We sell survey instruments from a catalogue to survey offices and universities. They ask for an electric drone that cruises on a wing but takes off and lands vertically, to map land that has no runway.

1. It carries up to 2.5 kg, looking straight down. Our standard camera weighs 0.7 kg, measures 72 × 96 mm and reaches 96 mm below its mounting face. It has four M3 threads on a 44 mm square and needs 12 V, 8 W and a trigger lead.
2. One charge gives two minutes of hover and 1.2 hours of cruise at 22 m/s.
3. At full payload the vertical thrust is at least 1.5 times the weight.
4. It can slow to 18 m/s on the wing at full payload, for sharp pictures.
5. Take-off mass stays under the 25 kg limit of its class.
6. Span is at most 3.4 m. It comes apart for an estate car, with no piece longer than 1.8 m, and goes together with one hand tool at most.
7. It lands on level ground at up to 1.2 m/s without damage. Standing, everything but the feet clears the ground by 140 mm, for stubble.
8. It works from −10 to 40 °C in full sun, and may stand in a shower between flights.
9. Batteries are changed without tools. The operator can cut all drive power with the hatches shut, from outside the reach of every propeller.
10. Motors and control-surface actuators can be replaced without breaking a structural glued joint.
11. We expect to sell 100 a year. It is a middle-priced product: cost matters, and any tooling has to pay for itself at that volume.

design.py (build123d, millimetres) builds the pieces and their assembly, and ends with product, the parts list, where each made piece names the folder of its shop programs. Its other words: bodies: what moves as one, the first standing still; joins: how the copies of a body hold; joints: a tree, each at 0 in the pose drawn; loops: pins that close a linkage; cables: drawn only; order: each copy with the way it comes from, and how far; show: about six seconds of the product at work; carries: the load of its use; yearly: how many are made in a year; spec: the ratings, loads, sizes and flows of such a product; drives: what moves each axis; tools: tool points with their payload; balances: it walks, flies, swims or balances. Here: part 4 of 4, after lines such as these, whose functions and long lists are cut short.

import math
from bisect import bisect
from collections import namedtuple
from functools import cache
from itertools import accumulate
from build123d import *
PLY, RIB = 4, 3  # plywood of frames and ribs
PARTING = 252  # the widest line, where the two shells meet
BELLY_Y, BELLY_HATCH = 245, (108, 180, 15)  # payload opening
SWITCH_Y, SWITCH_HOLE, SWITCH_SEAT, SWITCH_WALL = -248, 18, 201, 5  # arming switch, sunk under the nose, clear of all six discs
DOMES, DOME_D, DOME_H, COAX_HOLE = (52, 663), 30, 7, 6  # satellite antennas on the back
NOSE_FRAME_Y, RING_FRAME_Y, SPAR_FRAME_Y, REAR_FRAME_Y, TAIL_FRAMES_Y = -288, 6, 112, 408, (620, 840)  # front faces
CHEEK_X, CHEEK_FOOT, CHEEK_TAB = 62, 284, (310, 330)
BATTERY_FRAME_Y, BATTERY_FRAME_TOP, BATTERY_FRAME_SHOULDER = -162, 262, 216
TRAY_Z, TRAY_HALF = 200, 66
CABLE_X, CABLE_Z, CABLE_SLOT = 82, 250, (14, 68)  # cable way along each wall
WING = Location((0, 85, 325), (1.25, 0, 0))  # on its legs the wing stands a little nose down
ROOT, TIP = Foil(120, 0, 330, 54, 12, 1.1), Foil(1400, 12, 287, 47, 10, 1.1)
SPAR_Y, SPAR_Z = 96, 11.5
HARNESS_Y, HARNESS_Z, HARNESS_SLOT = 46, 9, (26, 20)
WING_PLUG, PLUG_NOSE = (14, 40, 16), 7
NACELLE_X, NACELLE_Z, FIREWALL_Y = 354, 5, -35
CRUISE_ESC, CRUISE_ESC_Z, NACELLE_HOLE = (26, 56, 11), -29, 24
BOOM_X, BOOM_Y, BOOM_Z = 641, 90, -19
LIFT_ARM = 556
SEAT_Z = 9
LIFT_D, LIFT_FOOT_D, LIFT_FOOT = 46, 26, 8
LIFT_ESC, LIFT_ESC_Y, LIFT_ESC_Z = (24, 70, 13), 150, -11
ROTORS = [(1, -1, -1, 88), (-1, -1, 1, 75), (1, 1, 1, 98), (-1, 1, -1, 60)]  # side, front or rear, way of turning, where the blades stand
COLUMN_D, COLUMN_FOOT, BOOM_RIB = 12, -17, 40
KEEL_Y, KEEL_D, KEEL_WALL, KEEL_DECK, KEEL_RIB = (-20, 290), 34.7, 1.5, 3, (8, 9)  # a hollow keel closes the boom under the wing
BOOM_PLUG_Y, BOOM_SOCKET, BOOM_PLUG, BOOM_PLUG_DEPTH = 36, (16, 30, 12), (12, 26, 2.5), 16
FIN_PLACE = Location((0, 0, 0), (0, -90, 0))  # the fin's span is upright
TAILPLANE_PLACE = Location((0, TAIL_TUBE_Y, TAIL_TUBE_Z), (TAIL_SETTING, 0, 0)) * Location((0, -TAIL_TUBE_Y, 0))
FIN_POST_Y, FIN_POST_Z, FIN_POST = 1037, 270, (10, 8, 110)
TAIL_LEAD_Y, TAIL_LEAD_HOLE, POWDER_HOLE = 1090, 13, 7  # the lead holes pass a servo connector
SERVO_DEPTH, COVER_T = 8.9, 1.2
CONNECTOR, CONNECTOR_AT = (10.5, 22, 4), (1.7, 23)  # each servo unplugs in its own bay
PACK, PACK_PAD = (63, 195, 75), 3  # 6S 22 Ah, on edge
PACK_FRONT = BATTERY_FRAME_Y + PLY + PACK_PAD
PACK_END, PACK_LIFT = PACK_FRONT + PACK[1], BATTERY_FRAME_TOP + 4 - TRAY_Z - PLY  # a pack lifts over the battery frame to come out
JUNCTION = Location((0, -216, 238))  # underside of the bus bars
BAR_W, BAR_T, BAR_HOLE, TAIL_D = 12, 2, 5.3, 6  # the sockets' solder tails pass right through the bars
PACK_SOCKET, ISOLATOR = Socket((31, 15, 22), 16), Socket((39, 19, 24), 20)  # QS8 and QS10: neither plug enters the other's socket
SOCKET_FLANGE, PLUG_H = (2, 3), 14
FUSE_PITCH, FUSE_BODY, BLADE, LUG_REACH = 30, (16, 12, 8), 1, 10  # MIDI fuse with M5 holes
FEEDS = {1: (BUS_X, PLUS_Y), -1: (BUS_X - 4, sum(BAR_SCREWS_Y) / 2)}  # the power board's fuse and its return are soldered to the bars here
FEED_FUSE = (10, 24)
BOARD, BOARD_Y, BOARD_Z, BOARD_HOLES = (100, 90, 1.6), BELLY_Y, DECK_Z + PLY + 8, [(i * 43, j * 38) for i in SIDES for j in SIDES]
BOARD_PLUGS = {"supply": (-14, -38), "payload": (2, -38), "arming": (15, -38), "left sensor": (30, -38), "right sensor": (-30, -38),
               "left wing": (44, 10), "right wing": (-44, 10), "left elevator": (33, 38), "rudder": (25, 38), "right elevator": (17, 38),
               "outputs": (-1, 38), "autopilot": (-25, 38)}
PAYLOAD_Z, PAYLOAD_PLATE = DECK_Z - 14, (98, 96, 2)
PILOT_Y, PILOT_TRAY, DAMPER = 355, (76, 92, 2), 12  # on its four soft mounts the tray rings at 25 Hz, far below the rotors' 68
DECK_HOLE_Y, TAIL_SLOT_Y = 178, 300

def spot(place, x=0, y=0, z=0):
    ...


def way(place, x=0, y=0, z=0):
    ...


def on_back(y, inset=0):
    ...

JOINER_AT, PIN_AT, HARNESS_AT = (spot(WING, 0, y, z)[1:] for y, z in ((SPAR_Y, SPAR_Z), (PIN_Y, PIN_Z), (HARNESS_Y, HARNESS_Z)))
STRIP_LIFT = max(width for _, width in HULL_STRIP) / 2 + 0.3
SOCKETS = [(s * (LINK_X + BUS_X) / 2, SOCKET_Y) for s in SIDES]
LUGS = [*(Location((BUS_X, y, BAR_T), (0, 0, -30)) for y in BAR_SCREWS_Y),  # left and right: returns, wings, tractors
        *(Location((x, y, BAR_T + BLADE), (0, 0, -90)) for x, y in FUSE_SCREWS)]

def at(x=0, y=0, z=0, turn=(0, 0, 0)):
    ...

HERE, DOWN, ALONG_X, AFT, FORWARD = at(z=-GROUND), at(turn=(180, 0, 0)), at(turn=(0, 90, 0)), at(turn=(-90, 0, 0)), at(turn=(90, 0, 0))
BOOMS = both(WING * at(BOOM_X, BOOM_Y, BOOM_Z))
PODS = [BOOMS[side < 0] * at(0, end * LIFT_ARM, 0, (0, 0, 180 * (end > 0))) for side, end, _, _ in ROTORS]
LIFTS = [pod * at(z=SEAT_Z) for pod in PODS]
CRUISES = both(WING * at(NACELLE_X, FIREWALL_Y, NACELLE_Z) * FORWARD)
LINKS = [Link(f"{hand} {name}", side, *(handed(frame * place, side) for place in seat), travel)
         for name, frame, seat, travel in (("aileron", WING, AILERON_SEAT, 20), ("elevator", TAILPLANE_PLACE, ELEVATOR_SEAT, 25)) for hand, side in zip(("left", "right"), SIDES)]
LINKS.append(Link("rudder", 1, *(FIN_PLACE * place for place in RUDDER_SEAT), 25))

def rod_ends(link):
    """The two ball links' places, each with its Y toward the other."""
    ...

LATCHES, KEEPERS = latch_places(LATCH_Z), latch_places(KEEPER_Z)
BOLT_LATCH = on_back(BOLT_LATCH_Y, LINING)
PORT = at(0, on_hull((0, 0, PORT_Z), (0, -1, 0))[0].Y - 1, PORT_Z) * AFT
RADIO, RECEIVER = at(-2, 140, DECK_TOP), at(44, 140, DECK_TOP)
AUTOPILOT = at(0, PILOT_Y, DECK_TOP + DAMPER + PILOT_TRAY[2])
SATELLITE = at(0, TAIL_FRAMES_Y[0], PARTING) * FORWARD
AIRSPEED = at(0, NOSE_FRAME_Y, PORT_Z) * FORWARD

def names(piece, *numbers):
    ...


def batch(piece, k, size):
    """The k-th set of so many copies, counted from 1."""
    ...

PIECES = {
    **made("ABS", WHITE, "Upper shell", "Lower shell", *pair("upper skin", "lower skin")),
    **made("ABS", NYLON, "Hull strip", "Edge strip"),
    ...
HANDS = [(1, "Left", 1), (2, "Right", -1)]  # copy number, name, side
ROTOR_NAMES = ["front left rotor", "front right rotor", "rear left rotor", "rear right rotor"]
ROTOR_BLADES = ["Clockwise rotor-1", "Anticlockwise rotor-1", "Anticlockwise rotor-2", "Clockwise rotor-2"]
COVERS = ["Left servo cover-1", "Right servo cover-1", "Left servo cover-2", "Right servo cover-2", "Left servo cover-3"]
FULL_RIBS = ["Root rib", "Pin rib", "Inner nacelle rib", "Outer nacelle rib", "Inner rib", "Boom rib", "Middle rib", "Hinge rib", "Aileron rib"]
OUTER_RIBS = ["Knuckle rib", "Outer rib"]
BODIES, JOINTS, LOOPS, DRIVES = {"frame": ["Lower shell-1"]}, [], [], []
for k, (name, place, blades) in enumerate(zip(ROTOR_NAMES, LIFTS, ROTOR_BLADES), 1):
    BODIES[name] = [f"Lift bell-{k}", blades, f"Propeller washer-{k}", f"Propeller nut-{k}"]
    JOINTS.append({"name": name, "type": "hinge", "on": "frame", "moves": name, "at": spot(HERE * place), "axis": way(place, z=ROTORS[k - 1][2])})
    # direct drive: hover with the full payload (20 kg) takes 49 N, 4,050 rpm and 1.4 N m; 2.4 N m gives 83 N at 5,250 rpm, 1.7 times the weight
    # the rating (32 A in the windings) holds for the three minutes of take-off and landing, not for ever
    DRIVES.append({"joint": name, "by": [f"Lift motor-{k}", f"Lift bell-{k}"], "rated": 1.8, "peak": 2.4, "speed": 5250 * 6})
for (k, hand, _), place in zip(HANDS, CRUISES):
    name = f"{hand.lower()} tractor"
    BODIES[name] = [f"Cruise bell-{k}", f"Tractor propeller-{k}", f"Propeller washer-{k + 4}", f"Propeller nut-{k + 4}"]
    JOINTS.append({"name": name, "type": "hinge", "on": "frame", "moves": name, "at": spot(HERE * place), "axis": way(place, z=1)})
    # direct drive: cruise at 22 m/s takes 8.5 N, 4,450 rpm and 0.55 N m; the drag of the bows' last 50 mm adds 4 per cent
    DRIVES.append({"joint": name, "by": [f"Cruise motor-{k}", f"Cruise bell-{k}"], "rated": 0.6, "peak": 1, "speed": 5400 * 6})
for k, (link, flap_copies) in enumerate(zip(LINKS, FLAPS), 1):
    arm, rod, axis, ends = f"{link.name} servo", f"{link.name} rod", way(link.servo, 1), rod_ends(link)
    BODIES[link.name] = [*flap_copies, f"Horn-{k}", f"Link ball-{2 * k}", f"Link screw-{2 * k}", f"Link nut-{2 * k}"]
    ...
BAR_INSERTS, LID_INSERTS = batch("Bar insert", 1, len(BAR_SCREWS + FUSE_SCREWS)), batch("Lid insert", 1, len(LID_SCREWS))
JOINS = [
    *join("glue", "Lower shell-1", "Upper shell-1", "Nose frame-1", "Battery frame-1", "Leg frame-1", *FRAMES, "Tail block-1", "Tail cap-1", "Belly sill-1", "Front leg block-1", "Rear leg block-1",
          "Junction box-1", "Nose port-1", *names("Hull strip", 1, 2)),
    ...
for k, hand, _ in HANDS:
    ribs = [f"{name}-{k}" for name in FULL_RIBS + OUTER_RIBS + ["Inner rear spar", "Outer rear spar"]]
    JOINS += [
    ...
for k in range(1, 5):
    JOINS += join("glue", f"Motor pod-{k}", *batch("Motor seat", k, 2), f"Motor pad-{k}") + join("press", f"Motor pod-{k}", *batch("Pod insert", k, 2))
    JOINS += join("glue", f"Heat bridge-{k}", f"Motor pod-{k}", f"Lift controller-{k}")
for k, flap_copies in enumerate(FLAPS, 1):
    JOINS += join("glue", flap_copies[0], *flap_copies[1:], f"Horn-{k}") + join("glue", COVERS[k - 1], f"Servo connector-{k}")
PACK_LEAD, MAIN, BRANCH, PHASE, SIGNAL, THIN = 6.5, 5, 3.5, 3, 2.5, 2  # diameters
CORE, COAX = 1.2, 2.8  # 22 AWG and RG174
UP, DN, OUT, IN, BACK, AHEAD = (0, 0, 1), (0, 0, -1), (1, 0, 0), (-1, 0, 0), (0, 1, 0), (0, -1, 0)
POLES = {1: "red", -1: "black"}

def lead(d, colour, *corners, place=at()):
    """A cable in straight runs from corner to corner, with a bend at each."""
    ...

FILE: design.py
def servo_lead(*corners, place=at()):
    """Return, supply and signal side by side."""
    return [lead(CORE, colour, *corners, place=place * at(0.7 * k, 0.7 * k, 0.7 * k)) for k, colour in zip((-1, 0, 1), ("brown", "red", "orange"))]


def on_hand(side, cable):
    return {**cable, "through": [[name, [side * p[0], *p[1:]], [side * v[0], *v[1:]]] for name, p, v in cable["through"]]}


def board_plug(name, z):
    """From a plug on the power board straight up to z."""
    x, y = BOARD_PLUGS[name]
    return [(x, BOARD_Y + y, BOARD_Z + BOARD[2]), (x, BOARD_Y + y, z)]


def pilot_plug(column, y, z):
    """From z straight down into a socket of the autopilot."""
    return [(column * 12.5, PILOT_Y + y, z), spot(AUTOPILOT, column * 12.5, y, 10)]


def under_deck(name, z, shift=0):
    """From a plug on the board's front edge, under the joiner and down through the deck to z."""
    x = BOARD_PLUGS[name][0] + shift
    return [(x, y, top) for _, y, top in board_plug(name, 338)] + [(x, DECK_HOLE_Y, 310), (x, DECK_HOLE_Y, z)]


def to_wing(y, z=0, x=CHEEK_X + 12):
    """Up between cheek and shell, and out to the back of the left wing socket."""
    return [spot(WING, end, HARNESS_Y + y, HARNESS_Z + z) for end in (x, ROOT.x - WING_PLUG[0])]


def along_wing(d, colour, y, z, *corners):
    return lead(d, colour, (ROOT.x + WING_PLUG[0], y, z), *corners, place=WING)


def into_bay(link, *corners):
    """Corners beside a servo, and down into the rear end of its connector."""
    x, y = CONNECTOR_AT[0], CONNECTOR_AT[1] + 7
    return [spot(link.servo, *point) for point in (*corners, (x, y, 2), (x, y, COVER_T - SERVO_DEPTH + CONNECTOR[2]))]


BEHIND_SERVO = [(-42, 37.5, 1.5), (-8, 37.5, 1.5)]


def down_tail(name, x):
    """From the board down through the deck, clear of the rigging nut, and through the frames and the tail block."""
    start = board_plug(name, 326)
    side = start[0][0]
    return [*start, (side, TAIL_SLOT_Y, 326), (side, TAIL_SLOT_Y, 266), (side, REAR_FRAME_Y + 20, 266), (3 * x, TAIL_FRAMES_Y[0], 296), (x, FIN_POST_Y - 30, PARTING)]


def from_lug(k, z):
    """From the barrel of a lug straight up to z."""
    x, y, foot = spot(JUNCTION * LUGS[k], LUG_REACH, 0, 4)
    return [(x, y, foot), (x, y, z)]


CABLES = []
for x, y in SOCKETS:
    for pole, colour in POLES.items():
        end, top = spot(JUNCTION, x - pole * PACK_SOCKET.pitch / 2, y, BAR_T + PACK_SOCKET.size[2] + PLUG_H), TRAY_Z + PLY + PACK[2]
        CABLES.append(lead(PACK_LEAD, colour, (end[0], PACK_FRONT + 28, top), (end[0], PACK_FRONT + 28, top + 26), (*end[:2], top + 26), end))
for k, hand, side in HANDS:
    back, lift, cruise = ([(side * x, y, z) for x, y, z in from_lug(n + k - 1, top)] for n, top in ((0, 274), (2, 277), (4, 270)))
    first_way, second_way, third_way, signal_way = to_wing(-6), to_wing(0), to_wing(5, -6, CABLE_X - 1), to_wing(6)
    plug, esc, socket = board_plug("left wing", 338), CRUISE_ESC_Z + CRUISE_ESC[2] - 4, COLUMN_FOOT + BOOM_SOCKET[2]
    sensor = under_deck("left sensor", 270)
    CABLES += [on_hand(side, cable) for cable in (
        lead(MAIN, "black", *back, (68, *back[1][1:]), (77, BATTERY_FRAME_Y, CABLE_Z), (CABLE_X, -80, CABLE_Z), (CABLE_X, first_way[0][1], CABLE_Z), *first_way),
        lead(MAIN, "red", *lift, (62, -222, 262), (77, BATTERY_FRAME_Y, 231), (CABLE_X, -80, 231), (CABLE_X, second_way[0][1], 231), *second_way),
        lead(BRANCH, "red", *cruise, (56, -240, 255), (64, -212, 232), (77, BATTERY_FRAME_Y, 224), (CABLE_X, -80, 224), (CABLE_X, third_way[0][1], 224), *third_way),
        lead(4, "grey", *signal_way[::-1], (CHEEK_X + 12, JOINER_AT[0], 315), (CHEEK_X + 12, *plug[1][1:]), *plug[::-1]),
        lead(SIGNAL, "grey", *sensor, (CABLE_X + 4.5, 150, 271), (CABLE_X + 4.5, RING_FRAME_Y - 7, 271), (CABLE_X + 4.5, RING_FRAME_Y - 7, CABLE_Z + 11)),
        *(along_wing(MAIN, colour, 44 - 3 * pole, 13, (BOOM_X, 44 - 3 * pole, 13), (BOOM_X, 44 - 3 * pole, socket)) for pole, colour in POLES.items()),
        along_wing(PHASE, "grey", 35.5, 11, (BOOM_X, 35.5, 11), (BOOM_X, 35.5, socket)),
        *(along_wing(BRANCH, colour, 45 - 2 * pole, 5, (NACELLE_X, 45 - 2 * pole, 5), (NACELLE_X, 45 - 2 * pole, esc)) for pole, colour in POLES.items()),
        along_wing(THIN, "white", 54, 5, (NACELLE_X, 54, 5), (NACELLE_X, 54, esc)),
        *servo_lead(*(spot(WING, *point) for point in ((ROOT.x + WING_PLUG[0], 52, 9.5), (1020, 52, 9.5), (1040, SPAR_Y - 16, 29.5), (1060, SPAR_Y + 16, 29.5))),
                    *into_bay(LINKS[0], (-80, 6, 8), *BEHIND_SERVO)),
        *(lead(SIGNAL, "black", *((NACELLE_X + 2.8 * k, y, z) for y, z in ((FIREWALL_Y, -10.5), (-22, -10.5), (-9, -25.5), (0, -25.5))), place=WING) for k in (-1, 0, 1)),
        *servo_lead(*((x * side, y, z) for x, y, z in down_tail(f"{hand.lower()} elevator", 4 * side)),
             (4, TAIL_LEAD_Y - 24, PARTING), *(spot(TAILPLANE_PLACE, x, TAIL_LEAD_Y) for x in (4, 45)), *into_bay(LINKS[2], *BEHIND_SERVO)))]
for link in LINKS:
    x, y = link.side * CONNECTOR_AT[0], CONNECTOR_AT[1] - 7
    CABLES += servo_lead((link.side * -5, y, 2), (x, y, 2), (x, y, COVER_T - SERVO_DEPTH + CONNECTOR[2]), place=link.servo)
for pod, (side, end, _, _) in zip(PODS, ROTORS):
    run = ((BOOM_PLUG_Y - BOOM_Y + end * BOOM_PLUG[1] / 2, -11.5), (KEEL_Y[end > 0] - BOOM_Y + end * 20, -11.5), (end * (LIFT_ARM - LIFT_ESC_Y - LIFT_ESC[1] / 2), LIFT_ESC_Z + 4))
    CABLES += [lead(d, colour, *((x, y, z) for y, z in run), place=BOOMS[side < 0]) for d, colour, x in ((BRANCH, "red", 3), (BRANCH, "black", -3), (THIN, "white", 0))]
    run = ((LIFT_ESC_Y - LIFT_ESC[1] / 2, LIFT_ESC_Z + 6), (100, LIFT_ESC_Z + 6), (60, SEAT_Z + 3.2), (LIFT_FOOT_D / 2 - 0.4, SEAT_Z + 3.2))
    CABLES += [lead(PHASE, "black", *((3.2 * k, y, z) for y, z in run), place=pod) for k in (-1, 0, 1)]
for pole, colour in POLES.items():
    end, z = spot(JUNCTION, *FEEDS[pole], BAR_T + FEED_FUSE[1] * (pole > 0)), 278.2 + 1.2 * pole
    CABLES.append(lead(THIN, colour, *under_deck("supply", z, 2.5 * pole), (-CABLE_X - 4.5, 150, z), (-CABLE_X - 4.5, -80, z), (-62, end[1], z), (*end[:2], z), end))
FRONT_PATCH, REAR_PATCH = (spot(on_back(y), z=DOME_H - 6) for y in DOMES)
CABLES += [
    *servo_lead(*down_tail("rudder", 0), (0, TAIL_LEAD_Y, PARTING), (0, TAIL_LEAD_Y, 333), *into_bay(LINKS[4], (7, 22, 2))),
    lead(4, "grey", *board_plug("outputs", 345), *pilot_plug(0, -36, 345)),
    lead(PHASE, "red", *board_plug("autopilot", 345), *pilot_plug(-1, -36, 345)),
    lead(PHASE, "grey", *under_deck("payload", 262), (BOARD_PLUGS["payload"][0], BELLY_Y - 48, 262)),
    lead(THIN, "white", *under_deck("arming", 274), (-CABLE_X - 4.5, 150, 274), (-CABLE_X - 4.5, -80, 274), (-70, BATTERY_FRAME_Y, 240), (-52, SWITCH_Y + 30, 227), (0, SWITCH_Y, 227),
         (0, SWITCH_Y, SWITCH_SEAT + 18)),
    lead(SIGNAL, "grey", spot(RADIO, -10.5, 0, 13), spot(RADIO, -10.5, 0, 58), *pilot_plug(-1, -28, 358)),
    lead(SIGNAL, "grey", spot(RECEIVER, z=10), spot(RECEIVER, z=58), *pilot_plug(1, -28, 358)),
    lead(4, "grey", spot(SATELLITE, -12.5, 10, 14), spot(SATELLITE, -12.5, 10, 40), (-12.5, 430, 342), *pilot_plug(-1, 36, 342)),
    lead(COAX, "black", FRONT_PATCH, (*FRONT_PATCH[:2], 364), (0, 340, 361), (0, 420, 335), spot(SATELLITE, 0, 10, 40), spot(SATELLITE, 0, 10, 14)),
    lead(COAX, "black", REAR_PATCH, (*REAR_PATCH[:2], 310), spot(SATELLITE, 0, 58, 8), spot(SATELLITE, 0, 20, 8)),
    lead(SIGNAL, "grey", spot(AIRSPEED, 0, 10, 7), spot(AIRSPEED, 0, 43, 7), (66, -205, 284), (CABLE_X + 4.5, -80, 277), (CABLE_X + 4.5, 152, 277), (39, DECK_HOLE_Y, 277),
         (39, DECK_HOLE_Y, 310), (36, 222, 352), *pilot_plug(1, -36, 352)),
    lead(4, "white", spot(PORT, z=24), spot(AIRSPEED, z=12)),  # pitot hose
]


# ---------------------------------------------------------------- order of assembly
def put(what, heading=UP, travel=30, place=HERE, **more):
    return {"put": [what] if isinstance(what, str) else what, "from": way(place, *heading), "travel": travel, **more}


def along(what, place, *moves, **more):
    return {"put": [what] if isinstance(what, str) else what, "path": [way(place, *move) for move in moves], **more}


def first(*what):
    return {"put": list(what)}


def group(name, *steps):
    return {"group": name, "steps": list(steps)}


def wing_steps(k, hand, side):
    out, inward, link = (side, 0, 0), (-side, 0, 0), LINKS[k - 1]
    nacelle = group(
        f"{hand} nacelle", first(f"{hand} nacelle-1"), put(batch("Firewall insert", k, 4), AHEAD, 15, WING),
        along(f"Cruise controller-{k}", WING, (0, 0, 16), (0, 60, 0), (0, 0, 10), (70, 0, 0)),
        group(f"{hand} cruise drive", first(f"Firewall-{k}"), put([f"Cruise motor-{k}", f"Cruise bell-{k}"], UP, 20, CRUISES[k - 1]),
              put(batch("Cruise motor screw", k, 4), DN, 15, CRUISES[k - 1])),
        put(f"@{hand} cruise drive", AHEAD, 20, WING), put(batch("Firewall screw", k, 4), AHEAD, 15, WING))
    skeleton = group(
        f"{hand} spar", first(f"Main spar-{k}"), put(f"Outer spar-{k}", out, 250),
        *(put(f"{name}-{k}", inward, 900) for name in FULL_RIBS[::-1]), *(put(f"{name}-{k}", out, 320) for name in OUTER_RIBS),
        put(f"Incidence pin-{k}", inward, 200), put(f"Wing plug-{k}", out, 30), put([f"Boom socket-{k}", f"Front sleeve-{k}", f"Rear sleeve-{k}"], DN, 60, WING),
        put([f"Inner rear spar-{k}", f"Outer rear spar-{k}"], UP, 50, WING))
    aileron = group(f"{hand} aileron", first(f"{hand} outer aileron-1"), put(f"{hand} inner aileron-1", inward, 10), put(f"Horn-{k}", DN, 30, link.horn))
    return [group(
        f"{hand} wing", first(f"{hand} lower skin-1"), put(f"Servo frame-{k}", UP, 30, WING), put(f"Edge strip-{k}", BACK, 20, WING),
        skeleton, put(f"@{hand} spar", UP, 70, WING), put(f"{hand} upper skin-1", UP, 60, WING),
        aileron, put(f"@{hand} aileron", BACK, 100, WING), put(f"{hand} wing tip-1", out, 30), put(f"Aileron wire-{k}", out, 680),
        nacelle, put(f"@{hand} nacelle", (0, -1, -0.07), 230, WING)), put(f"@{hand} wing", out, 300)]


def boom_steps(k, hand):
    boom, pods = BOOMS[k - 1], []
    for n in (k, k + 2):
        pods += [group(f"pod {n}", first(f"Motor pod-{n}"), put(batch("Pod insert", n, 2), DN, 12, boom), along(f"Motor seat-{2 * n}", PODS[n - 1], (0, 0, -2), (0, 230, 0)),
                       put(f"Motor pad-{n}", UP, 20, boom), put(f"Motor seat-{2 * n - 1}", UP, 20, boom), put([f"Lift motor-{n}", f"Lift bell-{n}"], UP, 25, boom),
                       put(batch("Lift motor screw", n, 4), DN, 35, boom), put(f"Heat bridge-{n}", UP, 30, boom), put(f"Lift controller-{n}", UP, 30, boom)),
                 put(f"@pod {n}", AHEAD, 140, PODS[n - 1]), put(batch("Pod screw", n, 2) + batch("Bridge screw", n, 2), DN, 12, boom)]
    return [group(f"{hand} boom", first(f"Boom tube-{k}"), put(f"Boom keel-{k}", AHEAD, 700, boom), put(f"Boom plug-{k}", UP, 40, boom), *pods),
            put(f"@{hand} boom", DN, 60, boom), put([f"Front boom bolt-{k}", f"Rear boom bolt-{k}"], UP, 70, boom)]


def servo_steps(k, link):
    shaft = (link.side, 0, 0)
    return [group(f"servo {k}", first(COVERS[k - 1]), put([f"Servo-{k}", f"Servo arm-{k}"], UP, 35, link.servo), put(batch("Servo screw", k, 2), shaft, 10, link.servo),
                  put(f"Servo connector-{k}", UP, 20, link.servo)),
            put(f"@servo {k}", DN, 30, link.servo), put(batch("Cover screw", k, 4), DN, 12, link.servo),
            group(f"rod {k}", first(f"Push rod-{k}"), *(put(what, AHEAD, 14, end) for n, end in zip((2 * k - 1, 2 * k), rod_ends(link))
                                                        for what in (f"Rod nut-{n}", [f"Link socket-{n}", f"Link ball-{n}"]))),
            put(f"@rod {k}", DN, 30, link.servo), put(batch("Link screw", k, 2), shaft, 14, link.servo), put(batch("Link nut", k, 2), (-link.side, 0, 0), 8, link.servo)]


def tail_steps(name, fixed, moving, horn, wire, place, outward, length):
    return group(name, first(fixed), group(f"{name} flap", first(moving), put(f"Horn-{horn}", DN, 30, LINKS[horn - 1].horn)),
                 put(f"@{name} flap", BACK, 70, place), put(wire, outward, length, place))


ORDER = [
    first("Lower shell-1"),
    *(step for k, name in ((1, "Front leg block"), (2, "Rear leg block"))
      for step in (group(name, first(f"{name}-1"), put(batch("Nut plate", k, 2), UP, 20)), put(f"@{name}", UP, 90))),
    along("Leg frame-1", HERE, (0, -10, 0), (0, 0, 90)),
    group("sill", first("Belly sill-1"), put(batch("Belly insert", 1, 4), DN, 12)), put("@sill", UP, 90),
    put("Nose port-1", AHEAD, 30),
    group("nose frame", first("Nose frame-1"), put("Airspeed sensor-1", AHEAD, 10)), put("@nose frame", UP, 80),
    # the sockets and the fuse holder are soldered to their bars on the bench, from the free side, before these go into the box
    group("socket bars", first("Isolator socket-1"), put(names("Link bar", 1, 2), UP, 10), put(names("Power socket", 1, 2), UP, 10), put(names("Bus bar", 1, 2), DN, 10)),
    group("plus bar", first("Plus bar-1"), put("Feed fuse-1", UP, 10)),
    group("junction", first("Junction box-1"), put(BAR_INSERTS + LID_INSERTS, UP, 20), put("Arming switch-1", DN, 25), along("Switch nut-1", HERE, (0, 0, 15), (60, 0, 0)),
          put("@socket bars", UP, 40), put("@plus bar", UP, 20), put(["Main fuse-1", *names("Wing fuse", 1, 2), *names("Cruise fuse", 1, 2)], UP, 15),
          put(batch("Cable lug", 1, len(LUGS)), UP, 15), put(batch("Bar screw", 1, len(BAR_INSERTS)), UP, 20), put("Junction lid-1", UP, 25),
          put(batch("Lid screw", 1, len(LID_INSERTS)), UP, 12)), put("@junction", UP, 80),
    group("crutch", first("Deck-1"), put(batch("Board spacer", 1, 4), UP, 15), put(batch("Payload spacer", 1, 4), DN, 12), put(batch("Damper", 1, 4), UP, 10),
          put(batch("Damper screw", 1, 4), DN, 12), put("Cheek-1", OUT, 10), put("Cheek-2", IN, 10), put("Rear frame-1", BACK, 10), put("Spar frame-1", AHEAD, 10),
          put("Battery tray-1", AHEAD, 10), put("Ring frame-1", AHEAD, 180), put(names("Current sensor", 1, 2), AHEAD, 10),
          put("Battery frame-1", AHEAD, 10), put("Battery pad-1", BACK, 10)),
    put("@crutch", UP, 90),
    group("receiver", first("Receiver frame-1"), put("Satellite receiver-1", AHEAD, 10)), put("@receiver", UP, 70), put(["Tail frame-1", "Tail block-1"], UP, 50),
    *(along(f"Hull strip-{k}", HERE, (0, 0, STRIP_LIFT), (side * 30, 0, 0)) for k, _, side in HANDS),
    # the tail servos' long leads are laid now, and drawn into fin and tailplanes as these go on
    put("Power board-1", UP, 15), put(batch("Board screw", 1, 4), UP, 12), put("Autopilot tray-1", UP, 8), put(batch("Tray screw", 1, 4), UP, 12),
    put(["Autopilot-1", "Telemetry radio-1", "Control receiver-1"], UP, 80),
    group("upper shell", first("Upper shell-1"), put(["Left gutter-1", "Right gutter-1"], DN, 20),
          *(put(f"Latch pad-{k}", DN, 15, LATCHES[k - 1]) for k in (1, 2)), put(["Bolt latch-1", "Latch bolt-1"], DN, 20, BOLT_LATCH),
          *(step for k, name in ((1, "Front dome"), (2, "Rear dome"))
            for step in (group(name, first(f"{name}-1"), put(f"Patch antenna-{k}", DN, 12, on_back(DOMES[k - 1]))), put(f"@{name}", UP, 15)))),
    put("@upper shell", UP, 150), put("Tail cap-1", BACK, 20),
    put("Wing joiner-1", OUT, 520),
    *(step for k, hand, side in HANDS
      for step in (group(f"{hand} fairing", first(f"{hand} fairing-1"), put(f"Wing socket-{k}", (side, 0, 0), 20)), put(f"@{hand} fairing", (side, 0, 0), 340))),
    put("Tail tube-1", OUT, 300), put("Fin post-1", UP, 60),
    *(step for k, hand, side in HANDS
      for step in (tail_steps(f"{hand} tail", f"{hand} tailplane-1", f"{hand} elevator-1", k + 2, f"Elevator wire-{k}", TAILPLANE_PLACE, (side, 0, 0), 380),
                   put(f"@{hand} tail", (side, 0, 0), 260))),
    tail_steps("fin", "Fin-1", "Rudder-1", 5, "Rudder wire-1", FIN_PLACE, OUT, 230), put("@fin", UP, 100),
    put(batch("Leg pad", 1, 4), DN, 10), put(names("Leg bow", 1, 2), DN, 20), put(batch("Leg clamp", 1, 4), DN, 20), put(batch("Leg screw", 1, 8), DN, 20),
    *(step for k, hand, side in HANDS for step in (
        *wing_steps(k, hand, side), *(along(f"Rigging {name}-{k}", HERE, (-side * 18, 0, 0), (0, 0, 70)) for name in ("washer", "nut")), *boom_steps(k, hand))),
    *(step for k, link in enumerate(LINKS, 1) for step in servo_steps(k, link)),
    group("payload", first("Payload plate-1"), put("Camera-1", DN, 10), put(batch("Camera screw", 1, 4), UP, 12)), put("@payload", DN, 130),
    put(batch("Payload screw", 1, 4), DN, 120), put("Belly cover-1", DN, 20), put(batch("Belly screw", 1, 4), DN, 12),
    put("Camera cap-1", DN, 20),  # pulled off before flight
    *(along(f"Battery pack-{k}", HERE, (0, 0, PACK_LIFT), (0, RING_FRAME_Y - PACK_END - 2, 0), (0, 0, 120)) for k in (1, 2)),
    {"put": names("Battery strap", 1, 2), "in_place": "wound"}, {"put": ["End strap-1"], "in_place": "threaded"},
    put(names("Pack plug", 1, 2), UP, 130),
    group("nose hatch", first("Nose hatch-1"), *(step for k in (1, 2) for step in (put(f"Latch keeper-{k}", UP, 10, KEEPERS[k - 1]), put(batch("Latch screw", k + 2, 2), UP, 10, KEEPERS[k - 1])))),
    along("@nose hatch", HERE, (0, 12, 3), (0, 0, 120), turn={"at": spot(HERE, 0, -308, 301), "axis": [1, 0, 0], "angle": 20}),
    *(step for k in (1, 2) for step in (along([f"Draw latch-{k}", f"Latch lever-{k}"], LATCHES[k - 1], (0, 2.5, 0), (0, 0, 20)), put(batch("Latch screw", k, 2), UP, 10, LATCHES[k - 1]))),
    put("Top hatch-1", UP, 60, turn={"at": spot(HERE * on_back(SPAR_FRAME_Y)), "axis": [1, 0, 0], "angle": 7}, aside={"Latch bolt-1": way(BOLT_LATCH, y=9)}),
    *(step for k, (blades, place) in enumerate(zip(ROTOR_BLADES + names("Tractor propeller", 1, 2), LIFTS + CRUISES), 1)
      for step in (put(blades, UP, 30, place), put(f"Propeller washer-{k}", UP, 20, place), put(f"Propeller nut-{k}", UP, 20, place))),
    put("Isolator plug-1", DN, 40),  # last of all, with the hatches shut
]


def spin(lift, cruise):
    return {**{name: lift for name in ROTOR_NAMES}, "left tractor": cruise, "right tractor": cruise}


def steer(roll, pitch, yaw):
    return {"left aileron": roll, "right aileron": -roll, "left elevator": pitch, "right elevator": pitch, "rudder": yaw}


product = {
    "name": "VTOL fixed-wing drone",
    "yearly": 100,
    "pieces": PIECES,
    "bodies": BODIES,
    "joins": JOINS,
    "joints": JOINTS,
    "loops": LOOPS,
    "drives": DRIVES,
    "tools": [{"on": "Payload plate-1", "at": spot(HERE, 0, BELLY_Y, PAYLOAD_Z - 50), "payload_kg": 2.5}],
    "carries": [{"on": ["Payload plate-1"], "newtons": 25}],
    "balances": True,
    "cables": CABLES,
    "order": ORDER,
    "show": [
        {"move": spin(1080, 0), "seconds": 1.5, "steady": True},
        {"move": {**spin(1800, 720), **steer(0, -25, 0)}, "seconds": 1, "steady": True},
        {"move": {**spin(1800, 1800), **steer(20, 10, 25)}, "seconds": 1.2, "steady": True},
        {"move": {**spin(1800, 2880), **steer(-20, 25, -25)}, "seconds": 1.2, "steady": True},
        {"move": {**spin(2880, 3240), **steer(0, 0, 0)}, "seconds": 1.5, "steady": True}],
    # the mass is an estimate: 17.5 kg ready to fly, with wiring, glue and paint, and the camera
    # watts and hours are those of cruise, after two minutes of hover; the drag of the bows' last 50 mm adds about 28 W
    "spec": {"size": [3080, None, 606], "grams": 18200, "volts": 44.4, "watts": 700, "run_hours": 1.2,
             "loads": [{"on": "Lift motor-1", "newtons": 83, "way": list(UP)}, {"on": "Cruise motor-1", "newtons": 30, "way": list(AHEAD)}]},  # full thrust
}
